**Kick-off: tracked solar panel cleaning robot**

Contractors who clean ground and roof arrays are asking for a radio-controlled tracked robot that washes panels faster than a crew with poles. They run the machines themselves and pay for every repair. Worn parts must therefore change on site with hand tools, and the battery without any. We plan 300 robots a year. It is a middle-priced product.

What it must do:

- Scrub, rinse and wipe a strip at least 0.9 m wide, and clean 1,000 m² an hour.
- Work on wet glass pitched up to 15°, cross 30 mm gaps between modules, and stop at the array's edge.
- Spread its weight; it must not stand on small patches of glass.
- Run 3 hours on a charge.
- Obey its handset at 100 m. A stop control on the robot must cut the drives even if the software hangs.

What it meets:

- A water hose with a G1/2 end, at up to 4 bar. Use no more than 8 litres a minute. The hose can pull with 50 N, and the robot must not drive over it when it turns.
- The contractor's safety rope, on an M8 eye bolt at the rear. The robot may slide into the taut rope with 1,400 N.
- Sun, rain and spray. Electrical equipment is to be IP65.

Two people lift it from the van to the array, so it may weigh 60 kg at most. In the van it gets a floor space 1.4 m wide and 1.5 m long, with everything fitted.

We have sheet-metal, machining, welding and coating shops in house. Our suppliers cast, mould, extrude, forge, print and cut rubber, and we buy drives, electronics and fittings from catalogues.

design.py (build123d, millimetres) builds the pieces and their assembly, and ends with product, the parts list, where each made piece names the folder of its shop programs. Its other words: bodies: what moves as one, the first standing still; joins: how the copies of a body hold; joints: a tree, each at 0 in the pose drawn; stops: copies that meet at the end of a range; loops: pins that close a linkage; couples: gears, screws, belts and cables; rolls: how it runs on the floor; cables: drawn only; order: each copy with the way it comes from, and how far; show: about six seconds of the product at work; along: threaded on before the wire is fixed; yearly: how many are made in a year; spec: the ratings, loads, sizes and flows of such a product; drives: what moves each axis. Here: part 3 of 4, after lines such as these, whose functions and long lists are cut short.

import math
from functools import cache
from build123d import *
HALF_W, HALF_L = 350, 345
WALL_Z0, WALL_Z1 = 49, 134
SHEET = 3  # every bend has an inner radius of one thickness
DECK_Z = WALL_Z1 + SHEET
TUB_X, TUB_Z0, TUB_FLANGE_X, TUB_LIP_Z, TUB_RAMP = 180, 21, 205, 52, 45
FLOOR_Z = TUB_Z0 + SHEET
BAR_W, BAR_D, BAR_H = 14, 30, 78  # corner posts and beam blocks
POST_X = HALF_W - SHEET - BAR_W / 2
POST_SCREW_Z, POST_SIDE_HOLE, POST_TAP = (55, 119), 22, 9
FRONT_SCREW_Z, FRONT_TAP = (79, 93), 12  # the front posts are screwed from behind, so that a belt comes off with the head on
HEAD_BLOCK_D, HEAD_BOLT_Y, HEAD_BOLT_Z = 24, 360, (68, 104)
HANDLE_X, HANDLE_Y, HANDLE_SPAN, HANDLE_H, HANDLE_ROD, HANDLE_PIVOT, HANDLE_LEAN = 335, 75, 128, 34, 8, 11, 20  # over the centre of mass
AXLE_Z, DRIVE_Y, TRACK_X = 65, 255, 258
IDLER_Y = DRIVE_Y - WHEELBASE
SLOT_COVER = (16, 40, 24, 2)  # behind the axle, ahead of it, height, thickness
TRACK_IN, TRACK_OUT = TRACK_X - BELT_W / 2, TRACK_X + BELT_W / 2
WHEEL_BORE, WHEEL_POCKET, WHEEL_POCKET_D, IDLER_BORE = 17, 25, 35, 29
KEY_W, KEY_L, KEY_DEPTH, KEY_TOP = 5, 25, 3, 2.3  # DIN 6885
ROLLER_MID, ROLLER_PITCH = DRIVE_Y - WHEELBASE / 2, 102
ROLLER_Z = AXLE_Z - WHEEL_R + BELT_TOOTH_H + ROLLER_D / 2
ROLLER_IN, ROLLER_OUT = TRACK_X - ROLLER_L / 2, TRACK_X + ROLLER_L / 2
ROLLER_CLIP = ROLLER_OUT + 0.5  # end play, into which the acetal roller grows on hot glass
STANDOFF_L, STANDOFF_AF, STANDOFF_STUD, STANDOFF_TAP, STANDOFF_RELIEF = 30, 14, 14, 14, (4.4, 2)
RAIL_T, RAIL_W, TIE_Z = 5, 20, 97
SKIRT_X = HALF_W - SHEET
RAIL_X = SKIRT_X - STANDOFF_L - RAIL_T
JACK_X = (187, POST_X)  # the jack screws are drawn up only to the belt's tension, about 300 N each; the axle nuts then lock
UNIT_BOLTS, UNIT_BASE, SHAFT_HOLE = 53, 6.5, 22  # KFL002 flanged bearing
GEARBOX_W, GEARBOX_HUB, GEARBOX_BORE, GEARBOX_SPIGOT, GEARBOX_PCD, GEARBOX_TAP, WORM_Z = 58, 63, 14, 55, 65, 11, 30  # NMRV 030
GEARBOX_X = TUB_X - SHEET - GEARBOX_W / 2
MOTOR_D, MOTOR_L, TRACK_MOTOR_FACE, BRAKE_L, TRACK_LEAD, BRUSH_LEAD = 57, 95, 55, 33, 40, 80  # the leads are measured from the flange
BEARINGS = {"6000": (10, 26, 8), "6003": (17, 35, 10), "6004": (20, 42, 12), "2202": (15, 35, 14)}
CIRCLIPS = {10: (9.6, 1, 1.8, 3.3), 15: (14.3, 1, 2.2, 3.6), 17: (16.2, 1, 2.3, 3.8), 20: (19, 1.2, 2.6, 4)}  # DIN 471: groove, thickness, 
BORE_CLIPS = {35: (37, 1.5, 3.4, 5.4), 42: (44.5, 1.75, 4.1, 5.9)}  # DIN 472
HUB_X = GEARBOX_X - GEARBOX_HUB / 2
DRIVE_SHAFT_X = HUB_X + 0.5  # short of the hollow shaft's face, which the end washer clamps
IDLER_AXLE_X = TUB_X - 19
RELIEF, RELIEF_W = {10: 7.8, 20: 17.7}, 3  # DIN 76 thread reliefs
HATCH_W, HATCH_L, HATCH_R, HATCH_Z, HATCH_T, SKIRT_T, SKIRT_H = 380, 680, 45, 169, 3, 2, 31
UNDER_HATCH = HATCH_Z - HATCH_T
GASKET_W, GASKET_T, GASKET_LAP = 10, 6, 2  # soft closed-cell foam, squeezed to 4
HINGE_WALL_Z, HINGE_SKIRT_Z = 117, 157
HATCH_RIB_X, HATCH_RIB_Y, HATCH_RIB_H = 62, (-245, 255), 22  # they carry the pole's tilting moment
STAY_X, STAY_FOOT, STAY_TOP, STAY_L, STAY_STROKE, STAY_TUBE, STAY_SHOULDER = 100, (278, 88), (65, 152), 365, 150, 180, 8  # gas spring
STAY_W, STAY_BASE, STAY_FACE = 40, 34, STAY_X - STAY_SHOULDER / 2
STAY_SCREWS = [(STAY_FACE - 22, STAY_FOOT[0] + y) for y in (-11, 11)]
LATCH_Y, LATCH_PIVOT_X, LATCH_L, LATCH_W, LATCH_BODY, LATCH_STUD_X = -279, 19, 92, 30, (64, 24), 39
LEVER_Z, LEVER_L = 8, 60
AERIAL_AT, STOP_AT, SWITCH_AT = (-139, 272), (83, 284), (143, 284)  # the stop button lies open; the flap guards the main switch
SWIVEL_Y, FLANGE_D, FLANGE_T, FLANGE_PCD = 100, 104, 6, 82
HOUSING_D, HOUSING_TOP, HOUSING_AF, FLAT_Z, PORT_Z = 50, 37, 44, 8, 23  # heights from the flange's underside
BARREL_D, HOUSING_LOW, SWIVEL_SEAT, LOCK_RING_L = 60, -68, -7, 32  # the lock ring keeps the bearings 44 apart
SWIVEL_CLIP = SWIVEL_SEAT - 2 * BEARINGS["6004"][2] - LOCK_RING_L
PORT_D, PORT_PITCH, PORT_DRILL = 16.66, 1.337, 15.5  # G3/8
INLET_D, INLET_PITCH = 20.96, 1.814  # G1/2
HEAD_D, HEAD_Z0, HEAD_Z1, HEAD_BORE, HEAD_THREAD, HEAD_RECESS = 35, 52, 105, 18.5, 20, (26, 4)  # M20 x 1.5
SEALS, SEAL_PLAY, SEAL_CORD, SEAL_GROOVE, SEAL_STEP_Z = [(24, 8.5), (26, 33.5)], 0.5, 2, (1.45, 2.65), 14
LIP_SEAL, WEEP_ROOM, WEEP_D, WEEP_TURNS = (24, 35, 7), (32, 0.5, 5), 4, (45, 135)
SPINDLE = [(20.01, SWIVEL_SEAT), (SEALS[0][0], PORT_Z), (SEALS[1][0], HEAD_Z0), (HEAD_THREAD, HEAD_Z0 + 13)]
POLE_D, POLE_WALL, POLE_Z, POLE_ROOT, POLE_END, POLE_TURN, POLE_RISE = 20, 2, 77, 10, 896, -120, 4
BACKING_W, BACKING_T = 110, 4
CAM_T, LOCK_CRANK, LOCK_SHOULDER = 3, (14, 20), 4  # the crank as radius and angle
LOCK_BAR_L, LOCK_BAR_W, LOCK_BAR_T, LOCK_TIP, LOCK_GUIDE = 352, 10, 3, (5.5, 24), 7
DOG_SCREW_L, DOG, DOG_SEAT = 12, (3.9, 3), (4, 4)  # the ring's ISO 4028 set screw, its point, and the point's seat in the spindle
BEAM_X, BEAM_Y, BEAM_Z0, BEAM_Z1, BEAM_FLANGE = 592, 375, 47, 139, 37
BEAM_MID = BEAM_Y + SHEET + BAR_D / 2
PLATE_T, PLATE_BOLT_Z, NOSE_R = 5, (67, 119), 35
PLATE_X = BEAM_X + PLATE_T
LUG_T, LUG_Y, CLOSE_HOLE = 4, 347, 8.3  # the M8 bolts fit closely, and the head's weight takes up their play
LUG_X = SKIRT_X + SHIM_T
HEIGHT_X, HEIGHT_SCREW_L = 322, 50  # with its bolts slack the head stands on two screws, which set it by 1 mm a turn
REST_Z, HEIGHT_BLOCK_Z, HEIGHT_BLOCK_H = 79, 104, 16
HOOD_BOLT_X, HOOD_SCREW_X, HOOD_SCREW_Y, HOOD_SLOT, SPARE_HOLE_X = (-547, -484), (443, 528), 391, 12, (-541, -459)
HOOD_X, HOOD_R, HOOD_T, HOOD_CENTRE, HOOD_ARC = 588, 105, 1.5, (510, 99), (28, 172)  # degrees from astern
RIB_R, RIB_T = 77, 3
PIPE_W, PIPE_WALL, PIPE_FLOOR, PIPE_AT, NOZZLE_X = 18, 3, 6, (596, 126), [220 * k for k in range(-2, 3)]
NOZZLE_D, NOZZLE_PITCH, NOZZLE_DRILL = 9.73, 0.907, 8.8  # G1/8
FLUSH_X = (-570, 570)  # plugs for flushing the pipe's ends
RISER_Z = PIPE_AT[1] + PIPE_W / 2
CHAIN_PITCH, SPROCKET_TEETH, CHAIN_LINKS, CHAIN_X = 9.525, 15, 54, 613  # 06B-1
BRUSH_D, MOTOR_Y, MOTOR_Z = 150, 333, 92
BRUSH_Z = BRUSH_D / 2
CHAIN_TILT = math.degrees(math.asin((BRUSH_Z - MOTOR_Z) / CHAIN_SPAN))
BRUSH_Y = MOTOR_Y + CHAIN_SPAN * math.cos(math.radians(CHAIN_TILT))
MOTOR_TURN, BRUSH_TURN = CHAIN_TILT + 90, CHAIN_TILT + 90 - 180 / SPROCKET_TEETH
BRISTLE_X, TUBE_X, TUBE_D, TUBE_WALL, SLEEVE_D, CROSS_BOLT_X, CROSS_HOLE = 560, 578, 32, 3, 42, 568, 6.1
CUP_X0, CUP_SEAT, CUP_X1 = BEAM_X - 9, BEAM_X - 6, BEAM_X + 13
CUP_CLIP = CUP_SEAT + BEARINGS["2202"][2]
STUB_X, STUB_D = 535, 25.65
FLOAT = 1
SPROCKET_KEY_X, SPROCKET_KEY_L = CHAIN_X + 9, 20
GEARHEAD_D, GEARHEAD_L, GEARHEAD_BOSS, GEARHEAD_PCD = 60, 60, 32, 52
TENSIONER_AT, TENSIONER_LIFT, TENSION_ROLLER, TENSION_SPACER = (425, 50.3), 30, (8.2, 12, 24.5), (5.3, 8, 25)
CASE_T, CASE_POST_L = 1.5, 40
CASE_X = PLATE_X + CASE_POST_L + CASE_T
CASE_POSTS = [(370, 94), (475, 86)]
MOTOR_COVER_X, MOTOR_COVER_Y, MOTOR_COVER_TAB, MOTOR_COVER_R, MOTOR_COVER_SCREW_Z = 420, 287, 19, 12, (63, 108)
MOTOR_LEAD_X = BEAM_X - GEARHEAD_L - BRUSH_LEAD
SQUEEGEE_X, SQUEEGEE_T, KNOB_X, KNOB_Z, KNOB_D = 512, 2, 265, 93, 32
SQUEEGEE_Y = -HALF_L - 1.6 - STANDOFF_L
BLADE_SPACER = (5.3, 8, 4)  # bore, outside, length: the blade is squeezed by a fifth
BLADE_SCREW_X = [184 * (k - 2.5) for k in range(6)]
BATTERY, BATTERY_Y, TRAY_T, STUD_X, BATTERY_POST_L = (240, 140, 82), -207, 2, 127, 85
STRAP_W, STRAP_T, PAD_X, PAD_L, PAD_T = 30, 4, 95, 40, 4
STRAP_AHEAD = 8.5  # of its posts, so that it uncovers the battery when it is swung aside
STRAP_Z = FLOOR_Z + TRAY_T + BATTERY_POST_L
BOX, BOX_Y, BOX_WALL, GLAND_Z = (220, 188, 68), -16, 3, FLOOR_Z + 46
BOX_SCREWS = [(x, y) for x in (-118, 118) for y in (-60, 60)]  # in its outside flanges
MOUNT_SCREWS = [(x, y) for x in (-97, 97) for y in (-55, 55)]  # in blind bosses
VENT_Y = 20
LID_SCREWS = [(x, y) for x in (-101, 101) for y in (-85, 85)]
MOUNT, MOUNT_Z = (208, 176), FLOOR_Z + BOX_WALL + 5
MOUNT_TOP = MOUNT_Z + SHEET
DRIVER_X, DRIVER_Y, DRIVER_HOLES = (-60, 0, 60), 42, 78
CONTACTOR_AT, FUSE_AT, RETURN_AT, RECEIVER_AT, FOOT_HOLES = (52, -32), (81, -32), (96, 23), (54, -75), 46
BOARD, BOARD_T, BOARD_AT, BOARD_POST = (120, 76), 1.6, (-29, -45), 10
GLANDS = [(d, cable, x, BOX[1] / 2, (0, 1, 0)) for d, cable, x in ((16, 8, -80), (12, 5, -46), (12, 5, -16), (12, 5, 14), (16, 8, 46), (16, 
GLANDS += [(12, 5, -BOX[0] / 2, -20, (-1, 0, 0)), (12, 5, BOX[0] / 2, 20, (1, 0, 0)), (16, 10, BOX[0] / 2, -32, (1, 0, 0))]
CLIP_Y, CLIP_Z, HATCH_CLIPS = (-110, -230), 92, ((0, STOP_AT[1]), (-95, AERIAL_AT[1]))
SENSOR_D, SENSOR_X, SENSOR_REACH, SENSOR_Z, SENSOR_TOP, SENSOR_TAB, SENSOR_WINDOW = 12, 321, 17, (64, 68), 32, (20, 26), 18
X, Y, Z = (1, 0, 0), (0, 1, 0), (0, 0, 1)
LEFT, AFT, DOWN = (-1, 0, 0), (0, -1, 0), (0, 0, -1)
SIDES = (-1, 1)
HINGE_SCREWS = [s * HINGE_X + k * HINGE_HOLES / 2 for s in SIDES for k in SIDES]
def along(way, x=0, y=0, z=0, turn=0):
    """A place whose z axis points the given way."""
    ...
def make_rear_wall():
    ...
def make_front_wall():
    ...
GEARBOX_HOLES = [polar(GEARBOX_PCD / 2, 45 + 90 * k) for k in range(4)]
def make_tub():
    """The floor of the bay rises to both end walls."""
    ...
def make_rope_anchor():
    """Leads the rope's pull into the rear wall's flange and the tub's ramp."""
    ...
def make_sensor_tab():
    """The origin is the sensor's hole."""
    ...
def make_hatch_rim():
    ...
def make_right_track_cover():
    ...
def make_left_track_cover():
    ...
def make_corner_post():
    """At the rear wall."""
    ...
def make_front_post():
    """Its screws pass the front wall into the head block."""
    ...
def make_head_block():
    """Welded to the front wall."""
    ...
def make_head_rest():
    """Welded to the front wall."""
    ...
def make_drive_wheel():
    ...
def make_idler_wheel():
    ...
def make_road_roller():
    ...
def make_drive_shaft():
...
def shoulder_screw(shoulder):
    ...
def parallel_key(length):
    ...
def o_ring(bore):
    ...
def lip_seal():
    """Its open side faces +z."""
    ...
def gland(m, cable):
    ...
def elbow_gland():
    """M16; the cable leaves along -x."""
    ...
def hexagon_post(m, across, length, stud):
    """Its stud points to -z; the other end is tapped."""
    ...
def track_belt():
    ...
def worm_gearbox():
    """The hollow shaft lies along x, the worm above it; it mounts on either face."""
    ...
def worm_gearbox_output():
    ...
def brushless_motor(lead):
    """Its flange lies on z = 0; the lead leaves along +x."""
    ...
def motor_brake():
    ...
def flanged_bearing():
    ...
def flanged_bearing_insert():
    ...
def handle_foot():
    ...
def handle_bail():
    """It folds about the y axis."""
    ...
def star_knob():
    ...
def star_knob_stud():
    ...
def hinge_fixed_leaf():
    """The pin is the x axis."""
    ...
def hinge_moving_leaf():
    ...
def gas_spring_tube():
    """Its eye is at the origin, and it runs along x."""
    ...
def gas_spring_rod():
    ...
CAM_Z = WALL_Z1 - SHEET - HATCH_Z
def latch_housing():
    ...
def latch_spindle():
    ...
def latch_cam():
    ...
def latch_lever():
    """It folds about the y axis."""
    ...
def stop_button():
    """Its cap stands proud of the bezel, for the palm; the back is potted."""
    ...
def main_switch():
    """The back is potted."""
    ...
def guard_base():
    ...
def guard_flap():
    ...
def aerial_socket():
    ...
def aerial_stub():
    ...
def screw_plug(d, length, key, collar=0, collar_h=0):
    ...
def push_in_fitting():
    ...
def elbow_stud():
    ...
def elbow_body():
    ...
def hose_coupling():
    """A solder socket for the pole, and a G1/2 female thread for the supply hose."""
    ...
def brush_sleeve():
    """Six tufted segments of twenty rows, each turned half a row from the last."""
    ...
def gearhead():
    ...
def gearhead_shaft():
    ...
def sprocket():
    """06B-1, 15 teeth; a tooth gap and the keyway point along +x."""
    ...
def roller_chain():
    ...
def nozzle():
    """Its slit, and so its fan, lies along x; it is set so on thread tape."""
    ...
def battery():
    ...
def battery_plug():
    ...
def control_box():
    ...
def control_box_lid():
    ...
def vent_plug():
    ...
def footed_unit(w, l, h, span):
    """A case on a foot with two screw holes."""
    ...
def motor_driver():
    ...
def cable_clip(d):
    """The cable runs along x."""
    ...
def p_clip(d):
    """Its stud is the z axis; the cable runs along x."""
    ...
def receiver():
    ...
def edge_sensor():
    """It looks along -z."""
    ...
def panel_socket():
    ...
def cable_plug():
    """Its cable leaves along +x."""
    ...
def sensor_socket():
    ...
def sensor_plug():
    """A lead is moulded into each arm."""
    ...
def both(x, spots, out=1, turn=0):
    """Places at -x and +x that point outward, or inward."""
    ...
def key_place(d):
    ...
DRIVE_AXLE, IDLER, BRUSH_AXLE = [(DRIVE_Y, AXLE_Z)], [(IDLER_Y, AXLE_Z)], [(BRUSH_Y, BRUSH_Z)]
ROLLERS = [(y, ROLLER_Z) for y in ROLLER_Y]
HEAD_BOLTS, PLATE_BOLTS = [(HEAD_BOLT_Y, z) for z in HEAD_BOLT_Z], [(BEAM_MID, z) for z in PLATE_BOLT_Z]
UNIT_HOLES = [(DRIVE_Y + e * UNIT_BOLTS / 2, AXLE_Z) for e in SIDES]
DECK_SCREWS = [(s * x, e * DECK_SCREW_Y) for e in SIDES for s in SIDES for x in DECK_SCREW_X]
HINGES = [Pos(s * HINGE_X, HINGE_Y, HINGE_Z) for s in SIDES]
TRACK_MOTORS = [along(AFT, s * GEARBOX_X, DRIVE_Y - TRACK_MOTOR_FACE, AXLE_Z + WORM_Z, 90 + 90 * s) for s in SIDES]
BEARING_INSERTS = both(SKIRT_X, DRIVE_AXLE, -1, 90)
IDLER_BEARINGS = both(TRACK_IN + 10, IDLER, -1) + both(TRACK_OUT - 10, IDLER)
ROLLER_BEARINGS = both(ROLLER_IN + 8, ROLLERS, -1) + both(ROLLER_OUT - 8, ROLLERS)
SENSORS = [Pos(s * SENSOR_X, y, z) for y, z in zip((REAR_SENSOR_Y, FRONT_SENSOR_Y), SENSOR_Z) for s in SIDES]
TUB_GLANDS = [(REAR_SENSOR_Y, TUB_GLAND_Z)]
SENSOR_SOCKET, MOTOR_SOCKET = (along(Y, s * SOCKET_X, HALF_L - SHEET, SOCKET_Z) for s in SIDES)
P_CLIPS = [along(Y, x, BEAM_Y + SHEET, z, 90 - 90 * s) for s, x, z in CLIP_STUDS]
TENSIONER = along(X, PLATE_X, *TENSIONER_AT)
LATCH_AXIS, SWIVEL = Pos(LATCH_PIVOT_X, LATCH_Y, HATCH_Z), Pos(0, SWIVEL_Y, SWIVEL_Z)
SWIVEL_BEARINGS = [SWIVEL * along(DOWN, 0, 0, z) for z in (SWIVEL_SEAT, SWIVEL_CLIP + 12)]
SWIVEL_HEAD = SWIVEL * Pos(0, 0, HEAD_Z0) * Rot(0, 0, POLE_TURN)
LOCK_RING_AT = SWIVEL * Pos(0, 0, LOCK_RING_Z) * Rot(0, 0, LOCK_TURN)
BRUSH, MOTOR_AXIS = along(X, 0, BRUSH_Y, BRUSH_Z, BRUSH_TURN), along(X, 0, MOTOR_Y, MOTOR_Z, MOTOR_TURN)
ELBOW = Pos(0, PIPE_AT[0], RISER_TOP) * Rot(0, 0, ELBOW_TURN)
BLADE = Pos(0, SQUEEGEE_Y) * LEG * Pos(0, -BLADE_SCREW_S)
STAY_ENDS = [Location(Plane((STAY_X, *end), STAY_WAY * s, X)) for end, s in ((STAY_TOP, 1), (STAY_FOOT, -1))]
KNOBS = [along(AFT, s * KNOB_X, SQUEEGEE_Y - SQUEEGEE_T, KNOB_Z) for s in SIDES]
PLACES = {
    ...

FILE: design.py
    "Front post screw": [along(AFT, s * POST_X, HALF_L - SHEET - BAR_D, z) for s in SIDES for z in FRONT_SCREW_Z],
    "Head block": [Pos(s * POST_X, HALF_L) for s in SIDES],
    "Head rest": [Pos(s * HEIGHT_X, HALF_L, REST_Z) for s in SIDES],
    "Left track cover": [Location()],
    "Right track cover": [Location()],
    "Deck washer": [Pos(x, y, DECK_Z) for x, y in DECK_SCREWS],
    "Deck screw": [Pos(x, y, DECK_Z + 1) for x, y in DECK_SCREWS],
    "Skirt screw": both(HALF_W, [(e * (HALF_L - SHEET - POST_SIDE_HOLE), z) for e in SIDES for z in POST_SCREW_Z]),
    "Handle foot": [Pos(s * HANDLE_X, HANDLE_Y + e * HANDLE_SPAN / 2, DECK_Z) for s in SIDES for e in SIDES],
    "Handle bail": [Pos(s * HANDLE_X, HANDLE_Y, DECK_Z + HANDLE_PIVOT) * Rot(0, s * HANDLE_LEAN, 0) for s in SIDES],
    "Handle screw": [along(DOWN, s * HANDLE_X, HANDLE_Y + e * HANDLE_SPAN / 2, WALL_Z1) for s in SIDES for e in SIDES],
    # Track drives
    "Track gearbox": [Pos(s * GEARBOX_X, DRIVE_Y, AXLE_Z) for s in SIDES],
    "Track gearbox output": both(GEARBOX_X, DRIVE_AXLE),
    "Track motor": TRACK_MOTORS,
    "Track motor brake": [p * Pos(0, 0, MOTOR_L) for p in TRACK_MOTORS],
    "Gearbox screw with thread lock": both(TUB_X, [(DRIVE_Y + y, AXLE_Z + z) for y, z in GEARBOX_HOLES]),
    "Drive shaft": both(DRIVE_SHAFT_X, DRIVE_AXLE),
    "Gearbox key": [p * key_place(GEARBOX_BORE) for p in both(GEARBOX_X, DRIVE_AXLE)],
    "Wheel key": [p * key_place(17) for p in both(TRACK_X, DRIVE_AXLE)],
    "Shaft end washer": both(HUB_X, DRIVE_AXLE, -1),
    "Shaft end screw": both(HUB_X - 1.6, DRIVE_AXLE, -1),
    "Drive wheel": both(TRACK_IN, DRIVE_AXLE),
    "Wheel circlip": both(TRACK_OUT - WHEEL_POCKET, DRIVE_AXLE),
    "Flanged bearing": both(SKIRT_X, DRIVE_AXLE, -1),
    "Flanged bearing insert": BEARING_INSERTS,
    "Bearing set screw": [p * along(X, 12.49, 0, 16) for p in BEARING_INSERTS],
    "Flanged bearing washer": both(HALF_W, UNIT_HOLES),
    "Flanged bearing screw": both(HALF_W + 1.6, UNIT_HOLES),
    "Flanged bearing nut": both(SKIRT_X - UNIT_BASE, UNIT_HOLES, -1, 30),
    # Idlers, rollers and belts
    "Idler axle": both(IDLER_AXLE_X, IDLER),
    "Idler wheel": both(TRACK_IN, IDLER),
    "Idler bearing outer": IDLER_BEARINGS,
    "Idler bearing inner": IDLER_BEARINGS,
    "Idler circlip": both(TRACK_OUT + 0.1, IDLER),
    "Slot cover": [along(X, x, IDLER_Y, AXLE_Z) for x in (SHEET - TUB_X, TUB_X - SHEET - SLOT_COVER[3])],
    "Idler washer": both(HALF_W, IDLER),
    "Idler nut": both(TUB_X - SHEET - SLOT_COVER[3], IDLER, -1) + both(HALF_W + 2, IDLER),
    "Jack screw": [along(AFT, s * x, -HALF_L, AXLE_Z) for s in SIDES for x in JACK_X],
    "Roller axle": both(TUB_X, ROLLERS),
    "Road roller": both(ROLLER_IN, ROLLERS),
    "Roller bearing outer": ROLLER_BEARINGS,
    "Roller bearing inner": ROLLER_BEARINGS,
    "Roller circlip": both(ROLLER_CLIP + 0.1, ROLLERS),
    "Axle screw": both(TUB_X - SHEET, ROLLERS, -1),
    "Roller rail": [along(X, x, ROLLER_MID, ROLLER_Z) for x in (-RAIL_X - RAIL_T, RAIL_X)],
    "Rail screw": both(RAIL_X + RAIL_T, ROLLERS),
    "Standoff": both(RAIL_X + RAIL_T, [(ROLLER_MID, TIE_Z)]) + [along(AFT, s * KNOB_X, SQUEEGEE_Y + STANDOFF_L, KNOB_Z) for s in SIDES],
    "Rail nut": both(RAIL_X, [(ROLLER_MID, TIE_Z)], -1),
    "Tie washer": both(HALF_W, [(ROLLER_MID, TIE_Z)]),
    "Tie screw": both(HALF_W + 1.6, [(ROLLER_MID, TIE_Z)]),
    "Track belt": [along(X, s * TRACK_X, IDLER_Y, AXLE_Z) for s in SIDES],
    # Battery and control box
    "Battery tray": [Pos(0, BATTERY_Y, FLOOR_Z)],
    "Battery post": [along(DOWN, s * STUD_X, BATTERY_Y, STRAP_Z, 30) for s in SIDES],
    "Battery": [Pos(0, BATTERY_Y, FLOOR_Z + TRAY_T)],
    "Battery pad": [Pos(s * PAD_X, BATTERY_Y + STRAP_AHEAD, STRAP_Z - PAD_T) for s in SIDES],
    "Battery strap": [Pos(0, BATTERY_Y, STRAP_Z)],
    "Wing nut": [Pos(s * STUD_X, BATTERY_Y, STRAP_Z + STRAP_T) * Rot(0, 0, 90) for s in SIDES],
    "Battery plug": [along(X, BATTERY[0] / 2, BATTERY_Y + 45, FLOOR_Z + TRAY_T + 50)],
    "Control box": [Pos(0, BOX_Y, FLOOR_Z)],
    "Control box lid": [Pos(0, BOX_Y, FLOOR_Z + BOX[2])],
    "Lid screw": [Pos(x, BOX_Y + y, FLOOR_Z + BOX[2] + 3) for x, y in LID_SCREWS],
    "Power gland": [along(way, x, BOX_Y + y, GLAND_Z) for _, cable_d, x, y, way in GLANDS if cable_d == 8],
    "Battery gland": [along(way, x, BOX_Y + y, GLAND_Z) for _, cable_d, x, y, way in GLANDS if cable_d == 10],
    "Signal gland": [along(way, x, BOX_Y + y, GLAND_Z) for m, _, x, y, way in GLANDS if m == 12],
    "Box vent": [along(LEFT, -BOX[0] / 2, BOX_Y + VENT_Y, GLAND_Z)],
    "Mounting plate": [Pos(0, BOX_Y, MOUNT_Z)],
    "Mounting screw": [Pos(x, BOX_Y + y, MOUNT_TOP) for x, y in MOUNT_SCREWS],
    "Box screw": [Pos(x, BOX_Y + y, FLOOR_Z + BOX_WALL) for x, y in BOX_SCREWS],
    "Motor driver": [Pos(x, BOX_Y + DRIVER_Y, MOUNT_TOP) for x in DRIVER_X],
    "Contactor": [Pos(CONTACTOR_AT[0], BOX_Y + CONTACTOR_AT[1], MOUNT_TOP)],
    "Fuse holder": [Pos(FUSE_AT[0], BOX_Y + FUSE_AT[1], MOUNT_TOP)],
    "Return bar": [Pos(RETURN_AT[0], BOX_Y + RETURN_AT[1], MOUNT_TOP)],
    "Unit screw": [Pos(x, BOX_Y + y, MOUNT_TOP + 3) for x, y in GEAR_SCREWS],
    "Radio receiver": [Pos(RECEIVER_AT[0], BOX_Y + RECEIVER_AT[1], MOUNT_TOP)],
    "Board standoff": [Pos(x, BOX_Y + y, MOUNT_Z) for x, y in BOARD_POSTS],
    "Controller board": [Pos(BOARD_AT[0], BOX_Y + BOARD_AT[1], MOUNT_Z + BOARD_POST)],
    "Board screw": [Pos(x, BOX_Y + y, MOUNT_Z + BOARD_POST + BOARD_T) for x, y in BOARD_POSTS],
    "Edge sensor": SENSORS,
    "Sensor nut": [p * Pos(0, 0, SHEET) for p in SENSORS] + [p * along(DOWN) for p in SENSORS],
    "Tub gland": both(TUB_X, TUB_GLANDS),
    "Tub gland nut": both(TUB_X - SHEET, TUB_GLANDS, -1),

    "Cable clip": both(TUB_X - SHEET, [(y, CLIP_Z) for y in CLIP_Y], -1) + [along(DOWN, *at, UNDER_HATCH) for at in HATCH_CLIPS],
    "Motor cable clip": P_CLIPS[:2],
    "Sensor cable clip": P_CLIPS[2:],
    "Clip stud": [p * Pos(0, 0, -SHEET) for p in P_CLIPS],
    "Clip nut": [p * Pos(0, 0, 1.6) for p in P_CLIPS],
    "Head socket": [MOTOR_SOCKET],
    "Socket nut": [MOTOR_SOCKET * Pos(0, 0, SHEET)],
    "Head plug": [MOTOR_SOCKET],
    "Sensor socket": [SENSOR_SOCKET],
    "Sensor plug": [SENSOR_SOCKET],
    # Hatch
    "Hatch plate": [Pos(0, 0, UNDER_HATCH)],
    "Hatch skirt": [Pos(0, 0, UNDER_HATCH - SKIRT_H)],
    "Hinge bar": [Pos(0, HATCH_L / 2 - SKIRT_T, HINGE_SKIRT_Z)],
    "Hatch rib": [along(X, s * HATCH_RIB_X - SHEET / 2, 0, UNDER_HATCH) for s in SIDES],
    "Hatch gasket": [Pos(0, 0, UNDER_HATCH - GASKET_T)],
    "Hinge fixed leaf": HINGES,
    "Hinge moving leaf": HINGES,
    "Hinge wall screw": [along(Y, x, HALF_L + 4, HINGE_WALL_Z) for x in HINGE_SCREWS],
    "Hinge screw with thread lock": [along(Y, x, HATCH_L / 2 + 4.5, HINGE_SKIRT_Z) for x in HINGE_SCREWS],
    "Stay bracket": [Pos(STAY_FACE, STAY_FOOT[0], FLOOR_Z)],
    "Bracket nut": [Pos(x, y, FLOOR_Z + SHEET) for x, y in STAY_SCREWS],
    "Bracket screw": [along(DOWN, x, y, TUB_Z0) for x, y in STAY_SCREWS],
    "Stay lug": [along(X, STAY_FACE - SHEET, *STAY_TOP)],
    "Gas spring tube": STAY_ENDS[:1],
    "Gas spring rod": STAY_ENDS[1:],
    "Stay pin": [along(X, STAY_FACE, *end) for end in (STAY_TOP, STAY_FOOT)],
    "Stay nut": [along(LEFT, STAY_FACE - SHEET, *end) for end in (STAY_TOP, STAY_FOOT)],
    "Latch housing": [Pos(0, LATCH_Y, HATCH_Z)],
    "Latch spindle": [LATCH_AXIS],
    "Latch lever": [LATCH_AXIS * Pos(0, 0, LEVER_Z)],
    "Latch nut": [along(DOWN, s * LATCH_STUD_X, LATCH_Y, UNDER_HATCH, 30) for s in SIDES],
    "Latch cam": [LATCH_AXIS * Pos(0, 0, CAM_Z)],
    "Cam washer": [LATCH_AXIS * along(DOWN, 0, 0, CAM_Z - 3)],
    "Cam screw": [LATCH_AXIS * along(DOWN, 0, 0, CAM_Z - 4)],
    "Lock bar": [Pos(LOCK_PIN) * Rot(0, 0, LOCK_TURN) * Pos(0, 0, -LOCK_BAR_T / 2)],
    "Lock pin": [Pos(LOCK_PIN) * along(DOWN, 0, 0, LOCK_SHOULDER / 2)],
    "Lock pin nut": [Pos(LOCK_PIN) * Pos(0, 0, LOCK_SHOULDER / 2 + CAM_T)],
    "Main switch": [Pos(*SWITCH_AT, HATCH_Z)],
    "Stop button": [Pos(*STOP_AT, HATCH_Z)],
    "Switch nut": [along(DOWN, *p, UNDER_HATCH) for p in (SWITCH_AT, STOP_AT)],
    "Guard base": [Pos(*SWITCH_AT, HATCH_Z)],
    "Guard flap": [Pos(*SWITCH_AT, HATCH_Z)],
    "Antenna socket": [Pos(*AERIAL_AT, HATCH_Z)],
    "Antenna": [Pos(*AERIAL_AT, HATCH_Z + 19) * Rot(0, 0, -10)],
    "Antenna nut": [along(DOWN, *AERIAL_AT, UNDER_HATCH)],
    # Water swivel and pole
    "Swivel housing": [SWIVEL],
    "Swivel backing plate": [Pos(0, SWIVEL_Y, UNDER_HATCH - BACKING_T)],
    "Swivel gasket": [Pos(0, SWIVEL_Y, HATCH_Z)],
    "Flange screw": [SWIVEL * Pos(x, y, FLANGE_T) for x, y in FLANGE_HOLES],
    "Flange nut": [along(DOWN, x, SWIVEL_Y + y, UNDER_HATCH - BACKING_T) for x, y in FLANGE_HOLES],
    "Swivel spindle": [SWIVEL * Pos(0, 0, HOUSING_LOW)],
    "Lower swivel seal": [SWIVEL * Pos(0, 0, SEALS[0][1])],
    "Upper swivel seal": [SWIVEL * Pos(0, 0, SEALS[1][1])],
    "Head seal": [SWIVEL * Pos(0, 0, HEAD_Z0 + RELIEF_W / 2)],
    "Lip seal": [SWIVEL * Pos(0, 0, WEEP_ROOM[1] - LIP_SEAL[2])],
    "Swivel bearing outer": SWIVEL_BEARINGS,
    "Swivel bearing inner": SWIVEL_BEARINGS,
    "Lock ring": [LOCK_RING_AT],
    "Lock ring set screw": [LOCK_RING_AT * along(X, SPINDLE[0][0] / 2 + DOG_SCREW_L - DOG[1], 0, LOCK_HOLE_Z)],
    "Spindle circlip": [SWIVEL * along(DOWN, 0, 0, SWIVEL_CLIP - 0.1)],
    "Swivel circlip": [SWIVEL * along(DOWN, 0, 0, SWIVEL_CLIP - 0.1)],
    "Swivel head": [SWIVEL_HEAD],
    "Head plug screw": [SWIVEL_HEAD * Pos(0, 0, HEAD_Z1 - HEAD_Z0 - HEAD_RECESS[1])],
    "Pole": [SWIVEL_HEAD * POLE_AXIS * Pos(0, 0, POLE_ROOT)],
    "Hose coupling": [SWIVEL_HEAD * POLE_AXIS * Pos(0, 0, POLE_END)],
    "Strainer washer": [SWIVEL_HEAD * POLE_AXIS * Pos(0, 0, POLE_END + 10)],
    "Port plug": [SWIVEL * along(AFT, 0, -HOUSING_AF / 2, PORT_Z)],
    "Push-in fitting": [SWIVEL * along(Y, 0, HOUSING_AF / 2, PORT_Z)],
    # Brush head
    "Brush beam": [Pos(0, BEAM_Y)],
    "Beam block": [Pos(s * (BEAM_X - BAR_W / 2), BEAM_MID, sum(PLATE_BOLT_Z) / 2) for s in SIDES],
    "Beam lug": [along(X, x) for x in (-LUG_X - LUG_T, LUG_X)],
    "Height block": [Pos(s * HEIGHT_X, BEAM_Y, HEIGHT_BLOCK_Z) for s in SIDES],
    "Height screw": [Pos(s * HEIGHT_X, HEAD_BOLT_Y, REST_Z + HEIGHT_SCREW_L) for s in SIDES],
    "Head shim": [along(X, x) for x in (-LUG_X, SKIRT_X)],
    "Hood nut": [along(DOWN, x, HOOD_SCREW_Y, BEAM_Z1 - SHEET) for x in HOOD_SCREW_X],
    "Tab nut": [along(Y, MOTOR_COVER_TAB_X, BEAM_Y + SHEET, z) for z in MOTOR_COVER_SCREW_Z],
    "Head washer": both(LUG_X + LUG_T, HEAD_BOLTS),
    "Head bolt": both(LUG_X + LUG_T + 1.6, HEAD_BOLTS),
    "End plate": [along(X, -PLATE_X)],
    "Drive plate": [along(X, BEAM_X)],
    "Plate washer": both(PLATE_X, PLATE_BOLTS),
    "Plate bolt": both(PLATE_X + 1.6, PLATE_BOLTS)[:2],
    "Drive plate bolt": both(PLATE_X + 1.6, PLATE_BOLTS)[2:],  # low heads, 3 clear of the chain
    "Bearing housing": both(CUP_X0, BRUSH_AXLE),
    "Housing screw": both(CUP_X0, [(BRUSH_Y + y, BRUSH_Z + z) for y, z in CUP_HOLES], -1),
    "Brush bearing outer": both(CUP_SEAT, BRUSH_AXLE),
    "Brush bearing inner": both(CUP_SEAT, BRUSH_AXLE),
    "Housing circlip": both(CUP_CLIP + 0.1, BRUSH_AXLE),
    "Brush tube": [BRUSH],
    "Brush roller": [BRUSH],
    "Idle stub": [along(LEFT, -STUB_X, BRUSH_Y, BRUSH_Z, -BRUSH_TURN)],
    "Drive stub": [BRUSH * Pos(0, 0, STUB_X)],
    "Cross bolt": [BRUSH * along(X, TUBE_D / 2, 0, s * CROSS_BOLT_X) for s in SIDES],
    "Cross bolt nut": [BRUSH * along(LEFT, -TUBE_D / 2, 0, s * CROSS_BOLT_X) for s in SIDES],
    "Stub circlip": [along(LEFT, -CUP_CLIP - FLOAT - 0.1, BRUSH_Y, BRUSH_Z), BRUSH * Pos(0, 0, CUP_CLIP + 0.1)],
    "Brush gearhead": [along(X, BEAM_X, MOTOR_Y, MOTOR_Z)],
    "Brush motor": [along(LEFT, BEAM_X - GEARHEAD_L, MOTOR_Y, MOTOR_Z)],
    "Brush gearhead shaft": [MOTOR_AXIS * Pos(0, 0, BEAM_X)],
    "Gearhead washer": [along(X, PLATE_X, MOTOR_Y + y, MOTOR_Z + z) for y, z in GEARHEAD_HOLES],
    "Gearhead screw": [along(X, PLATE_X + 1, MOTOR_Y + y, MOTOR_Z + z) for y, z in GEARHEAD_HOLES],
    "Sprocket key": [p * Pos(0, 0, SPROCKET_KEY_X) * key_place(15) for p in (MOTOR_AXIS, BRUSH)],
    "Sprocket": [p * Pos(0, 0, CHAIN_X) for p in (MOTOR_AXIS, BRUSH)],
    "Sprocket set screw": [p * along(X, 15.5, 0, CHAIN_X + 12.5) for p in (MOTOR_AXIS, BRUSH)],
    "Chain": [along(X, CHAIN_X, MOTOR_Y, MOTOR_Z, CHAIN_TILT)],
    "Tension roller": [TENSIONER * Pos(0, 0, 1 + (TENSION_SPACER[2] - TENSION_ROLLER[2]) / 2)],
    "Tensioner spacer": [TENSIONER * Pos(0, 0, 1)],
    "Tensioner washer": [TENSIONER, TENSIONER * Pos(0, 0, 1 + TENSION_SPACER[2]), TENSIONER * along(DOWN, 0, 0, -PLATE_T)],
    "Tensioner screw": [TENSIONER * Pos(0, 0, 2 + TENSION_SPACER[2])],
    "Tensioner nut": [TENSIONER * along(DOWN, 0, 0, -PLATE_T - 1)],
    "Case post": [along(X, PLATE_X, y, z) for y, z in CASE_POSTS],
    "Chain case": [Pos(CASE_X, 0)],
    "Case screw": [along(X, CASE_X, y, z) for y, z in CASE_POSTS],
    "Motor cover": [Pos(0, MOTOR_COVER_Y)],
    "Cover nut": [along(LEFT, BEAM_X - CASE_T, MOTOR_COVER_SCREW_Y, z) for z in MOTOR_COVER_SCREW_Z],
    "Motor cover screw": [along(AFT, MOTOR_COVER_TAB_X, BEAM_Y - CASE_T, z) for z in MOTOR_COVER_SCREW_Z]
        + [along(X, PLATE_X, MOTOR_COVER_SCREW_Y, z) for z in MOTOR_COVER_SCREW_Z],
    "Motor gland": [along(Y, MOTOR_LEAD_X, BEAM_Y + SHEET, MOTOR_Z)],
    "Gland nut": [along(AFT, MOTOR_LEAD_X, BEAM_Y, MOTOR_Z), SENSOR_SOCKET * Pos(0, 0, SHEET)],
    "Hood": [Pos(0, *HOOD_CENTRE)],
    "Hood rib": [along(X, x, *HOOD_CENTRE) for x in (-HOOD_X, HOOD_X - RIB_T)],
    "Spray pipe": [Pos(0, *PIPE_AT)],
    "Riser": [Pos(0, PIPE_AT[0], RISER_Z)],
    "Nozzle": [along(DOWN, x, PIPE_AT[0], RISER_Z - PIPE_W) for x in NOZZLE_X],
    "Flush plug": [along(DOWN, x, PIPE_AT[0], RISER_Z - PIPE_W) for x in FLUSH_X],
    "Elbow stud": [ELBOW],
    "Elbow body": [ELBOW],
    "Hood spacer": [Pos(x, HOOD_SCREW_Y, BEAM_Z0 + SHEET) for x in HOOD_BOLT_X],
    "Hood washer": [Pos(x, HOOD_SCREW_Y, BEAM_Z1 + HOOD_T) for x in HOOD_BOLT_X],
    "Hood bolt": [Pos(x, HOOD_SCREW_Y, BEAM_Z1 + HOOD_T + 1) for x in HOOD_BOLT_X],
    "Hood bolt nut": [along(DOWN, x, HOOD_SCREW_Y, BEAM_Z0) for x in HOOD_BOLT_X],
    "Hood screw": [Pos(x, HOOD_SCREW_Y, BEAM_Z1 + HOOD_T) for x in HOOD_SCREW_X],
    # Squeegee
    "Standoff washer": [along(AFT, s * KNOB_X, -HALF_L, KNOB_Z) for s in SIDES],
    "Squeegee bar": [Pos(0, SQUEEGEE_Y)],
    "Squeegee blade": [BLADE * Pos(0, 0, SQUEEGEE_T)],
    "Blade spacer": [BLADE * Pos(x, 0, SQUEEGEE_T) for x in BLADE_SCREW_X],
    "Clamp strip": [BLADE * Pos(0, 0, SQUEEGEE_T + BLADE_SPACER[2])],
    "Blade washer": [BLADE * Pos(x, 0, 2 * SQUEEGEE_T + BLADE_SPACER[2]) for x in BLADE_SCREW_X],
    "Blade screw": [BLADE * Pos(x, 0, 2 * SQUEEGEE_T + BLADE_SPACER[2] + 1) for x in BLADE_SCREW_X],
    "Blade nut": [BLADE * along(DOWN, x) for x in BLADE_SCREW_X],
    "Star knob": KNOBS,
    "Star knob stud": KNOBS,
}

if __name__ == "__main__":
    assembly = Compound(children=[
        *[place * make_tub() for place in PLACES["Tub"]],  # Tub
        *[place * make_rear_wall() for place in PLACES["Rear wall"]],  # Rear wall
        *[place * make_front_wall() for place in PLACES["Front wall"]],  # Front wall
        *[place * make_hatch_rim() for place in PLACES["Hatch rim"]],  # Hatch rim
        *[place * make_rope_anchor() for place in PLACES["Rope anchor"]],  # Rope anchor
        *[place * make_sensor_tab() for place in PLACES["Sensor tab"]],  # Sensor tab
        *[place * clinch_nut(5) for place in PLACES["Deck nut"]],  # Deck nut
        *[place * clinch_nut(5) for place in PLACES["Hinge nut"]],  # Hinge nut
        *[place * clinch_nut(6) for place in PLACES["Standoff nut"]],  # Standoff nut
        *[place * clinch_nut(5) for place in PLACES["Box nut"]],  # Box nut
        *[place * clinch_stud(6, 16) for place in PLACES["Battery stud"]],  # Battery stud
        *[place * make_corner_post() for place in PLACES["Corner post"]],  # Corner post
        *[place * cap_screw(5, 12) for place in PLACES["Corner screw"]],  # Corner screw
        *[place * make_front_post() for place in PLACES["Front post"]],  # Front post
        *[place * cap_screw(5, 45) for place in PLACES["Front post screw"]],  # Front post screw
        *[place * make_head_block() for place in PLACES["Head block"]],  # Head block
        *[place * make_head_rest() for place in PLACES["Head rest"]],  # Head rest
        *[place * make_left_track_cover() for place in PLACES["Left track cover"]],  # Left track cover
        *[place * make_right_track_cover() for place in PLACES["Right track cover"]],  # Right track cover
        *[place * washer(*WASHERS[5]) for place in PLACES["Deck washer"]],  # Deck washer
        *[place * cap_screw(5, 12) for place in PLACES["Deck screw"]],  # Deck screw
        *[place * cap_screw(5, 12) for place in PLACES["Skirt screw"]],  # Skirt screw
        *[place * handle_foot() for place in PLACES["Handle foot"]],  # Handle foot
        *[place * handle_bail() for place in PLACES["Handle bail"]],  # Handle bail
        *[place * cap_screw(5, 8) for place in PLACES["Handle screw"]],  # Handle screw
        *[place * worm_gearbox() for place in PLACES["Track gearbox"]],  # Track gearbox
        *[place * worm_gearbox_output() for place in PLACES["Track gearbox output"]],  # Track gearbox output
        *[place * brushless_motor(TRACK_LEAD) for place in PLACES["Track motor"]],  # Track motor
        *[place * motor_brake() for place in PLACES["Track motor brake"]],  # Track motor brake
        *[place * cap_screw(6, 12) for place in PLACES["Gearbox screw with thread lock"]],  # Gearbox screw with thread lock
        *[place * make_drive_shaft() for place in PLACES["Drive shaft"]],  # Drive shaft
        *[place * parallel_key(KEY_L) for place in PLACES["Gearbox key"]],  # Gearbox key
        *[place * parallel_key(KEY_L) for place in PLACES["Wheel key"]],  # Wheel key
        *[place * washer(*LARGE_WASHERS[6]) for place in PLACES["Shaft end washer"]],  # Shaft end washer
        *[place * cap_screw(6, 12) for place in PLACES["Shaft end screw"]],  # Shaft end screw
        *[place * make_drive_wheel() for place in PLACES["Drive wheel"]],  # Drive wheel
        *[place * shaft_clip(17) for place in PLACES["Wheel circlip"]],  # Wheel circlip
        *[place * flanged_bearing() for place in PLACES["Flanged bearing"]],  # Flanged bearing
        *[place * flanged_bearing_insert() for place in PLACES["Flanged bearing insert"]],  # Flanged bearing insert
        *[place * set_screw(4, 5) for place in PLACES["Bearing set screw"]],  # Bearing set screw
        *[place * washer(*WASHERS[6]) for place in PLACES["Flanged bearing washer"]],  # Flanged bearing washer
        *[place * cap_screw(6, 20) for place in PLACES["Flanged bearing screw"]],  # Flanged bearing screw
        *[place * nut(6, *LOCK_NUTS[6]) for place in PLACES["Flanged bearing nut"]],  # Flanged bearing nut
        *[place * make_idler_axle() for place in PLACES["Idler axle"]],  # Idler axle
        *[place * make_idler_wheel() for place in PLACES["Idler wheel"]],  # Idler wheel
        *[place * bearing_ring("6003", True) for place in PLACES["Idler bearing outer"]],  # Idler bearing outer
        *[place * bearing_ring("6003", False) for place in PLACES["Idler bearing inner"]],  # Idler bearing inner
        *[place * shaft_clip(17) for place in PLACES["Idler circlip"]],  # Idler circlip
        *[place * make_slot_cover() for place in PLACES["Slot cover"]],  # Slot cover
        *[place * washer(*WASHERS[10]) for place in PLACES["Idler washer"]],  # Idler washer
        *[place * nut(10, *LOCK_NUTS[10]) for place in PLACES["Idler nut"]],  # Idler nut
        *[place * cap_screw(5, 80) for place in PLACES["Jack screw"]],  # Jack screw
        *[place * make_roller_axle() for place in PLACES["Roller axle"]],  # Roller axle
        *[place * make_road_roller() for place in PLACES["Road roller"]],  # Road roller
        *[place * bearing_ring("6000", True) for place in PLACES["Roller bearing outer"]],  # Roller bearing outer
        *[place * bearing_ring("6000", False) for place in PLACES["Roller bearing inner"]],  # Roller bearing inner
        *[place * shaft_clip(10) for place in PLACES["Roller circlip"]],  # Roller circlip
        *[place * cap_screw(6, 12) for place in PLACES["Axle screw"]],  # Axle screw
        *[place * make_roller_rail() for place in PLACES["Roller rail"]],  # Roller rail
        *[place * cap_screw(6, 12) for place in PLACES["Rail screw"]],  # Rail screw
        *[place * make_standoff() for place in PLACES["Standoff"]],  # Standoff
        *[place * nut(6, *LOCK_NUTS[6]) for place in PLACES["Rail nut"]],  # Rail nut
        *[place * washer(*LARGE_WASHERS[6]) for place in PLACES["Tie washer"]],  # Tie washer
        *[place * cap_screw(6, 16) for place in PLACES["Tie screw"]],  # Tie screw
        *[place * track_belt() for place in PLACES["Track belt"]],  # Track belt
        *[place * make_battery_tray() for place in PLACES["Battery tray"]],  # Battery tray
        *[place * hexagon_post(6, 10, BATTERY_POST_L, 14) for place in PLACES["Battery post"]],  # Battery post
        *[place * battery() for place in PLACES["Battery"]],  # Battery
        *[place * make_battery_pad() for place in PLACES["Battery pad"]],  # Battery pad
        *[place * make_battery_strap() for place in PLACES["Battery strap"]],  # Battery strap
        *[place * wing_nut() for place in PLACES["Wing nut"]],  # Wing nut
        *[place * battery_plug() for place in PLACES["Battery plug"]],  # Battery plug
        *[place * control_box() for place in PLACES["Control box"]],  # Control box
        *[place * control_box_lid() for place in PLACES["Control box lid"]],  # Control box lid
        *[place * cap_screw(4, 10) for place in PLACES["Lid screw"]],  # Lid screw
        *[place * gland(16, 8) for place in PLACES["Power gland"]],  # Power gland
        *[place * gland(16, 10) for place in PLACES["Battery gland"]],  # Battery gland
        *[place * gland(12, 5) for place in PLACES["Signal gland"]],  # Signal gland
        *[place * vent_plug() for place in PLACES["Box vent"]],  # Box vent
        *[place * make_mounting_plate() for place in PLACES["Mounting plate"]],  # Mounting plate
        *[place * cap_screw(4, 8) for place in PLACES["Mounting screw"]],  # Mounting screw
        *[place * cap_screw(5, 10) for place in PLACES["Box screw"]],  # Box screw
        *[place * motor_driver() for place in PLACES["Motor driver"]],  # Motor driver
        *[place * footed_unit(32, 34, 40, FOOT_HOLES) for place in PLACES["Contactor"]],  # Contactor
        *[place * footed_unit(20, 36, 22, FOOT_HOLES) for place in PLACES["Fuse holder"]],  # Fuse holder
        *[place * footed_unit(14, 36, 18, FOOT_HOLES) for place in PLACES["Return bar"]],  # Return bar
        *[place * cap_screw(3, 6) for place in PLACES["Unit screw"]],  # Unit screw
        *[place * receiver() for place in PLACES["Radio receiver"]],  # Radio receiver
        *[place * washer(3, 4.2, BOARD_POST) for place in PLACES["Board standoff"]],  # Board standoff
        *[place * make_controller_board() for place in PLACES["Controller board"]],  # Controller board
        *[place * cap_screw(3, 6) for place in PLACES["Board screw"]],  # Board screw
        *[place * edge_sensor() for place in PLACES["Edge sensor"]],  # Edge sensor
        *[place * nut(SENSOR_D, 17, 4) for place in PLACES["Sensor nut"]],  # Sensor nut
        *[place * gland(12, 5) for place in PLACES["Tub gland"]],  # Tub gland
        *[place * nut(12, 15, 3) for place in PLACES["Tub gland nut"]],  # Tub gland nut
        *[place * cable_clip(5) for place in PLACES["Cable clip"]],  # Cable clip
        *[place * p_clip(8) for place in PLACES["Motor cable clip"]],  # Motor cable clip
        *[place * p_clip(5) for place in PLACES["Sensor cable clip"]],  # Sensor cable clip
        *[place * clinch_stud(5, 12) for place in PLACES["Clip stud"]],  # Clip stud
        *[place * nut(5, *LOCK_NUTS[5]) for place in PLACES["Clip nut"]],  # Clip nut
        *[place * panel_socket() for place in PLACES["Head socket"]],  # Head socket
        *[place * nut(20, 23, 3) for place in PLACES["Socket nut"]],  # Socket nut
        *[place * cable_plug() for place in PLACES["Head plug"]],  # Head plug
        *[place * sensor_socket() for place in PLACES["Sensor socket"]],  # Sensor socket
        *[place * sensor_plug() for place in PLACES["Sensor plug"]],  # Sensor plug
        *[place * make_hatch_plate() for place in PLACES["Hatch plate"]],  # Hatch plate
        *[place * make_hatch_skirt() for place in PLACES["Hatch skirt"]],  # Hatch skirt
        *[place * make_hinge_bar() for place in PLACES["Hinge bar"]],  # Hinge bar
        *[place * make_hatch_rib() for place in PLACES["Hatch rib"]],  # Hatch rib
        *[place * make_hatch_gasket() for place in PLACES["Hatch gasket"]],  # Hatch gasket
        *[place * hinge_fixed_leaf() for place in PLACES["Hinge fixed leaf"]],  # Hinge fixed leaf
        *[place * hinge_moving_leaf() for place in PLACES["Hinge moving leaf"]],  # Hinge moving leaf
        *[place * cap_screw(5, 12) for place in PLACES["Hinge wall screw"]],  # Hinge wall screw
        *[place * cap_screw(4, 16) for place in PLACES["Hinge screw with thread lock"]],  # Hinge screw with thread lock
        *[place * make_stay_bracket() for place in PLACES["Stay bracket"]],  # Stay bracket
        *[place * clinch_nut(5) for place in PLACES["Bracket nut"]],  # Bracket nut
        *[place * button_screw(5, 10) for place in PLACES["Bracket screw"]],  # Bracket screw
        *[place * make_stay_lug() for place in PLACES["Stay lug"]],  # Stay lug
        *[place * gas_spring_tube() for place in PLACES["Gas spring tube"]],  # Gas spring tube
        *[place * gas_spring_rod() for place in PLACES["Gas spring rod"]],  # Gas spring rod
        *[place * shoulder_screw(STAY_SHOULDER) for place in PLACES["Stay pin"]],  # Stay pin
        *[place * nut(5, *LOCK_NUTS[5]) for place in PLACES["Stay nut"]],  # Stay nut
        *[place * latch_housing() for place in PLACES["Latch housing"]],  # Latch housing
        *[place * latch_spindle() for place in PLACES["Latch spindle"]],  # Latch spindle
        *[place * latch_lever() for place in PLACES["Latch lever"]],  # Latch lever
        *[place * nut(4, *LOCK_NUTS[4]) for place in PLACES["Latch nut"]],  # Latch nut
        *[place * latch_cam() for place in PLACES["Latch cam"]],  # Latch cam
        *[place * washer(*WASHERS[5]) for place in PLACES["Cam washer"]],  # Cam washer
        *[place * cap_screw(5, 12) for place in PLACES["Cam screw"]],  # Cam screw
        *[place * make_lock_bar() for place in PLACES["Lock bar"]],  # Lock bar
        *[place * shoulder_screw(LOCK_SHOULDER) for place in PLACES["Lock pin"]],  # Lock pin
        *[place * nut(5, *LOCK_NUTS[5]) for place in PLACES["Lock pin nut"]],  # Lock pin nut
        *[place * main_switch() for place in PLACES["Main switch"]],  # Main switch
        *[place * stop_button() for place in PLACES["Stop button"]],  # Stop button
        *[place * nut(22, 25, 3) for place in PLACES["Switch nut"]],  # Switch nut
        *[place * guard_base() for place in PLACES["Guard base"]],  # Guard base
        *[place * guard_flap() for place in PLACES["Guard flap"]],  # Guard flap
        *[place * aerial_socket() for place in PLACES["Antenna socket"]],  # Antenna socket
        *[place * aerial_stub() for place in PLACES["Antenna"]],  # Antenna
        *[place * nut(6.35, 8, 2) for place in PLACES["Antenna nut"]],  # Antenna nut
        *[place * make_swivel_housing() for place in PLACES["Swivel housing"]],  # Swivel housing
        *[place * make_swivel_backing_plate() for place in PLACES["Swivel backing plate"]],  # Swivel backing plate
        *[place * make_swivel_gasket() for place in PLACES["Swivel gasket"]],  # Swivel gasket
        *[place * cap_screw(5, 25) for place in PLACES["Flange screw"]],  # Flange screw
        *[place * nut(5, *LOCK_NUTS[5]) for place in PLACES["Flange nut"]],  # Flange nut
        *[place * make_swivel_spindle() for place in PLACES["Swivel spindle"]],  # Swivel spindle
        *[place * o_ring(20.5) for place in PLACES["Lower swivel seal"]],  # Lower swivel seal
        *[place * o_ring(22.5) for place in PLACES["Upper swivel seal"]],  # Upper swivel seal
        *[place * o_ring(17) for place in PLACES["Head seal"]],  # Head seal
        *[place * lip_seal() for place in PLACES["Lip seal"]],  # Lip seal
        *[place * bearing_ring("6004", True) for place in PLACES["Swivel bearing outer"]],  # Swivel bearing outer
        *[place * bearing_ring("6004", False) for place in PLACES["Swivel bearing inner"]],  # Swivel bearing inner
        *[place * make_lock_ring() for place in PLACES["Lock ring"]],  # Lock ring
        *[place * dog_screw(6, DOG_SCREW_L) for place in PLACES["Lock ring set screw"]],  # Lock ring set screw
        *[place * shaft_clip(20) for place in PLACES["Spindle circlip"]],  # Spindle circlip
        *[place * bore_clip(42) for place in PLACES["Swivel circlip"]],  # Swivel circlip
        *[place * make_swivel_head() for place in PLACES["Swivel head"]],  # Swivel head
        *[place * screw_plug(HEAD_THREAD, 11, 10, 25, 4) for place in PLACES["Head plug screw"]],  # Head plug screw
        *[place * make_pole() for place in PLACES["Pole"]],  # Pole
        *[place * hose_coupling() for place in PLACES["Hose coupling"]],  # Hose coupling
        *[place * washer(14, INLET_D, 2) for place in PLACES["Strainer washer"]],  # Strainer washer
        *[place * screw_plug(PORT_D, 8, 8) for place in PLACES["Port plug"]],  # Port plug
        *[place * push_in_fitting() for place in PLACES["Push-in fitting"]],  # Push-in fitting
        *[place * make_brush_beam() for place in PLACES["Brush beam"]],  # Brush beam
        *[place * make_beam_block() for place in PLACES["Beam block"]],  # Beam block
        *[place * make_beam_lug() for place in PLACES["Beam lug"]],  # Beam lug
        *[place * make_height_block() for place in PLACES["Height block"]],  # Height block
        *[place * cap_screw(6, HEIGHT_SCREW_L) for place in PLACES["Height screw"]],  # Height screw
        *[place * make_head_shim() for place in PLACES["Head shim"]],  # Head shim
        *[place * clinch_nut(5) for place in PLACES["Hood nut"]],  # Hood nut
        *[place * clinch_nut(4) for place in PLACES["Tab nut"]],  # Tab nut
        *[place * washer(*WASHERS[8]) for place in PLACES["Head washer"]],  # Head washer
        *[place * cap_screw(8, 20) for place in PLACES["Head bolt"]],  # Head bolt
        *[place * make_end_plate() for place in PLACES["End plate"]],  # End plate
        *[place * make_drive_plate() for place in PLACES["Drive plate"]],  # Drive plate
        *[place * washer(*WASHERS[8]) for place in PLACES["Plate washer"]],  # Plate washer
        *[place * cap_screw(8, 20) for place in PLACES["Plate bolt"]],  # Plate bolt
        *[place * button_screw(8, 20) for place in PLACES["Drive plate bolt"]],  # Drive plate bolt
        *[place * make_bearing_housing() for place in PLACES["Bearing housing"]],  # Bearing housing
        *[place * cap_screw(4, 14) for place in PLACES["Housing screw"]],  # Housing screw
        *[place * bearing_ring("2202", True) for place in PLACES["Brush bearing outer"]],  # Brush bearing outer
        *[place * bearing_ring("2202", False) for place in PLACES["Brush bearing inner"]],  # Brush bearing inner
        *[place * bore_clip(35) for place in PLACES["Housing circlip"]],  # Housing circlip
        *[place * make_brush_tube() for place in PLACES["Brush tube"]],  # Brush tube
        *[place * brush_sleeve() for place in PLACES["Brush roller"]],  # Brush roller
        *[place * make_idle_stub() for place in PLACES["Idle stub"]],  # Idle stub
        *[place * make_drive_stub() for place in PLACES["Drive stub"]],  # Drive stub
        *[place * cap_screw(6, 40) for place in PLACES["Cross bolt"]],  # Cross bolt
        *[place * nut(6, *LOCK_NUTS[6]) for place in PLACES["Cross bolt nut"]],  # Cross bolt nut
        *[place * shaft_clip(15) for place in PLACES["Stub circlip"]],  # Stub circlip
        *[place * gearhead() for place in PLACES["Brush gearhead"]],  # Brush gearhead

        *[place * brushless_motor(BRUSH_LEAD) for place in PLACES["Brush motor"]],  # Brush motor
        *[place * gearhead_shaft() for place in PLACES["Brush gearhead shaft"]],  # Brush gearhead shaft
        *[place * washer(*WASHERS[5]) for place in PLACES["Gearhead washer"]],  # Gearhead washer
        *[place * cap_screw(5, 16) for place in PLACES["Gearhead screw"]],  # Gearhead screw
        *[place * parallel_key(SPROCKET_KEY_L) for place in PLACES["Sprocket key"]],  # Sprocket key
        *[place * sprocket() for place in PLACES["Sprocket"]],  # Sprocket
        *[place * set_screw(5, 6) for place in PLACES["Sprocket set screw"]],  # Sprocket set screw
        *[place * roller_chain() for place in PLACES["Chain"]],  # Chain
        *[place * make_tension_roller() for place in PLACES["Tension roller"]],  # Tension roller
        *[place * washer(*TENSION_SPACER) for place in PLACES["Tensioner spacer"]],  # Tensioner spacer
        *[place * washer(*WASHERS[5]) for place in PLACES["Tensioner washer"]],  # Tensioner washer
        *[place * cap_screw(5, 45) for place in PLACES["Tensioner screw"]],  # Tensioner screw
        *[place * nut(5, *LOCK_NUTS[5]) for place in PLACES["Tensioner nut"]],  # Tensioner nut
        *[place * hexagon_post(5, 8, CASE_POST_L, 8) for place in PLACES["Case post"]],  # Case post
        *[place * make_chain_case() for place in PLACES["Chain case"]],  # Chain case
        *[place * cap_screw(5, 8) for place in PLACES["Case screw"]],  # Case screw
        *[place * make_motor_cover() for place in PLACES["Motor cover"]],  # Motor cover
        *[place * clinch_nut(4) for place in PLACES["Cover nut"]],  # Cover nut
        *[place * cap_screw(4, 10) for place in PLACES["Motor cover screw"]],  # Motor cover screw
        *[place * elbow_gland() for place in PLACES["Motor gland"]],  # Motor gland
        *[place * nut(16, 20, 4) for place in PLACES["Gland nut"]],  # Gland nut
        *[place * make_hood() for place in PLACES["Hood"]],  # Hood
        *[place * make_hood_rib() for place in PLACES["Hood rib"]],  # Hood rib
        *[place * make_spray_pipe() for place in PLACES["Spray pipe"]],  # Spray pipe
        *[place * make_riser() for place in PLACES["Riser"]],  # Riser
        *[place * nozzle() for place in PLACES["Nozzle"]],  # Nozzle
        *[place * screw_plug(NOZZLE_D, 8, 5) for place in PLACES["Flush plug"]],  # Flush plug
        *[place * elbow_stud() for place in PLACES["Elbow stud"]],  # Elbow stud
        *[place * elbow_body() for place in PLACES["Elbow body"]],  # Elbow body
        *[place * make_hood_spacer() for place in PLACES["Hood spacer"]],  # Hood spacer
        *[place * washer(*WASHERS[5]) for place in PLACES["Hood washer"]],  # Hood washer
        *[place * cap_screw(5, 100) for place in PLACES["Hood bolt"]],  # Hood bolt
        *[place * nut(5, *LOCK_NUTS[5][:2]) for place in PLACES["Hood bolt nut"]],  # Hood bolt nut
        *[place * button_screw(5, 10) for place in PLACES["Hood screw"]],  # Hood screw
        *[place * washer(*LARGE_WASHERS[6]) for place in PLACES["Standoff washer"]],  # Standoff washer
        *[place * make_squeegee_bar() for place in PLACES["Squeegee bar"]],  # Squeegee bar
        *[place * make_squeegee_blade() for place in PLACES["Squeegee blade"]],  # Squeegee blade
        *[place * washer(*BLADE_SPACER) for place in PLACES["Blade spacer"]],  # Blade spacer
        *[place * make_clamp_strip() for place in PLACES["Clamp strip"]],  # Clamp strip
        *[place * washer(*LARGE_WASHERS[5]) for place in PLACES["Blade washer"]],  # Blade washer
        *[place * cap_screw(5, 20) for place in PLACES["Blade screw"]],  # Blade screw
        *[place * nut(5, *LOCK_NUTS[5]) for place in PLACES["Blade nut"]],  # Blade nut
        *[place * star_knob() for place in PLACES["Star knob"]],  # Star knob
        *[place * star_knob_stud() for place in PLACES["Star knob stud"]],  # Star knob stud
    ])


# ---- The product
AL_SHEET, AL_BAR, AL_PROFILE = "aluminium 5052-H32", "aluminium 6061-T6", "aluminium 6063-T6"
STAINLESS, FREE_STAINLESS = "stainless steel 304", "stainless steel 303"
NAVY, GLOSS, SATIN = "#30374a paint", "#0b0b0d gloss paint", "#cfd1d2 paint"
TRACK_DRIVE = "worm gearbox motor NMRV 030, brushless 24 V 150 W 3000 rpm, 40:1, 75 rpm, 12 N m, Hall encoder, spring brake 0.5 N m, hollow shaft 14, IP65"
BRUSH_DRIVE = "planetary gearbox motor 60 mm, brushless 24 V 150 W 3000 rpm, 9:1, 333 rpm, 4 N m, Hall encoder, shaft 15, IP65"
UNIT, BRUSH_BEARING = "flanged bearing unit KFL002, shaft 15, bolts 53 apart, sealed", "self-aligning ball bearing 2202-2RS, 15 x 35 x 14"
HANDLE, HINGE = "folding friction handle, 128 between feet, rod 8", "stop hinge 44, offset, stops at 100 degrees"
LATCH, GUARD = "lift-and-turn panel latch 92 x 30 with gasket, quarter turn with stops and detents", "clear flip guard for a 22 mm button, with friction hinge"
AERIAL, KNOB = "angled stub antenna 2.4 GHz on a sealed SMA bulkhead", "star knob 32, M6x16 stud, DIN 6336"
STAY = "gas spring with eyes 6/15, stroke 150, length 365, 160 N"
ENCLOSURE, ELBOW_NAME = "die-cast enclosure 220 x 188 x 68, IP66, with mounting flanges and tapped gland entries", "push-in elbow G3/8, 16 mm tube, swivelling, 10 bar"


def thread(male, d, pitch, start, end):
    return {"male": male, "d": d, "pitch": pitch, "from": list(start), "to": list(end)}


def made(material, finish, *threads):
    return {"material": material, "finish": finish} | ({"threads": list(threads)} if threads else {})


def bought(name, material=None, finish=None, grams=None, *threads):
    return {key: value for key, value in {"bought": name, "material": material, "finish": finish, "grams": grams, "threads": list(threads)}.items() if value}


def screw(name):
    return bought(name, STAINLESS, "stainless steel")


def large_washer(m, grams):
    return bought(f"large washer ISO7093 M{m}, {LARGE_WASHERS[m][1]} x {LARGE_WASHERS[m][2]}", STAINLESS, "stainless steel", grams)


def sealed_bearing(name, grams):
    bore, outside, width = BEARINGS[name]
    return bought(f"ball bearing S{name}-2RS, {bore} x {outside} x {width}, stainless, sealed", "stainless steel 420", "stainless steel", grams)


def clip(d, grams):
    kind, (groove, t, *_) = ("shaft circlip DIN 471", CIRCLIPS[d]) if d in CIRCLIPS else ("bore circlip DIN 472", BORE_CLIPS[d])
    return bought(f"{kind} {d} x {t}, groove {groove} x {t + 0.1:g}", "stainless spring steel 301", "stainless steel", grams)


def panel_nut(d, pitch, height, grams):
    return bought(f"panel nut M{d}x{pitch}", "brass", "nickel", grams, thread(False, d, pitch, (0, 0, 0), (0, 0, height)))


# Screws in tapped holes or plain nuts, set screws, the standoffs' studs and the swivel head get medium thread lock;
# those that are often undone (head bolts, height and jack screws, the screws of covers) have a nylon patch.
PIECES = {
    # Chassis
    "Tub": made(AL_SHEET, NAVY),
    "Rear wall": made(AL_SHEET, NAVY),
    "Front wall": made(AL_SHEET, NAVY),
    "Hatch rim": made(AL_SHEET, NAVY),
    "Rope anchor": made(AL_BAR, NAVY),
    "Sensor tab": made(AL_SHEET, NAVY),
    "Deck nut": bought("CLINCH M5"),
    "Hinge nut": bought("CLINCH M5"),
    "Standoff nut": bought("CLINCH M6"),
    "Box nut": bought("CLINCH M5"),
    "Battery stud": bought("STUD M6x16"),
    "Corner post": made(AL_BAR, "aluminium"),
    "Corner screw": screw("ISO4762 M5x12"),
    "Front post": made(AL_BAR, "aluminium"),
    "Front post screw": screw("ISO4762 M5x45"),
    "Head block": made(AL_BAR, NAVY),
    "Head rest": made(AL_BAR, NAVY),
    "Left track cover": made(AL_SHEET, NAVY),
    "Right track cover": made(AL_SHEET, NAVY),
    "Deck washer": screw("ISO7089 M5"),
    "Deck screw": screw("ISO4762 M5x12"),
    "Skirt screw": screw("ISO4762 M5x12"),
    "Handle foot": bought(HANDLE, STAINLESS, "chrome", 18, thread(False, 5, 0.8, (0, 0, 0), (0, 0, 6))),
    "Handle bail": bought(HANDLE, STAINLESS, "chrome", 72),
    "Handle screw": screw("ISO4762 M5x8"),
    # Track drives
    "Track gearbox": bought(TRACK_DRIVE, "aluminium A380", "aluminium", 1050,
        *[thread(False, 6, 1, (s * GEARBOX_W / 2, y, z), (s * (GEARBOX_W / 2 - GEARBOX_TAP), y, z)) for s in SIDES for y, z in GEARBOX_HOLES]),
    "Track gearbox output": bought(TRACK_DRIVE, "steel C45", "steel", 165),
    "Track motor": bought(TRACK_DRIVE, "steel", "black paint", 1100),
    "Track motor brake": bought(TRACK_DRIVE, "steel", "zinc steel", 300),
    "Gearbox screw with thread lock": screw("ISO4762 M6x12"),
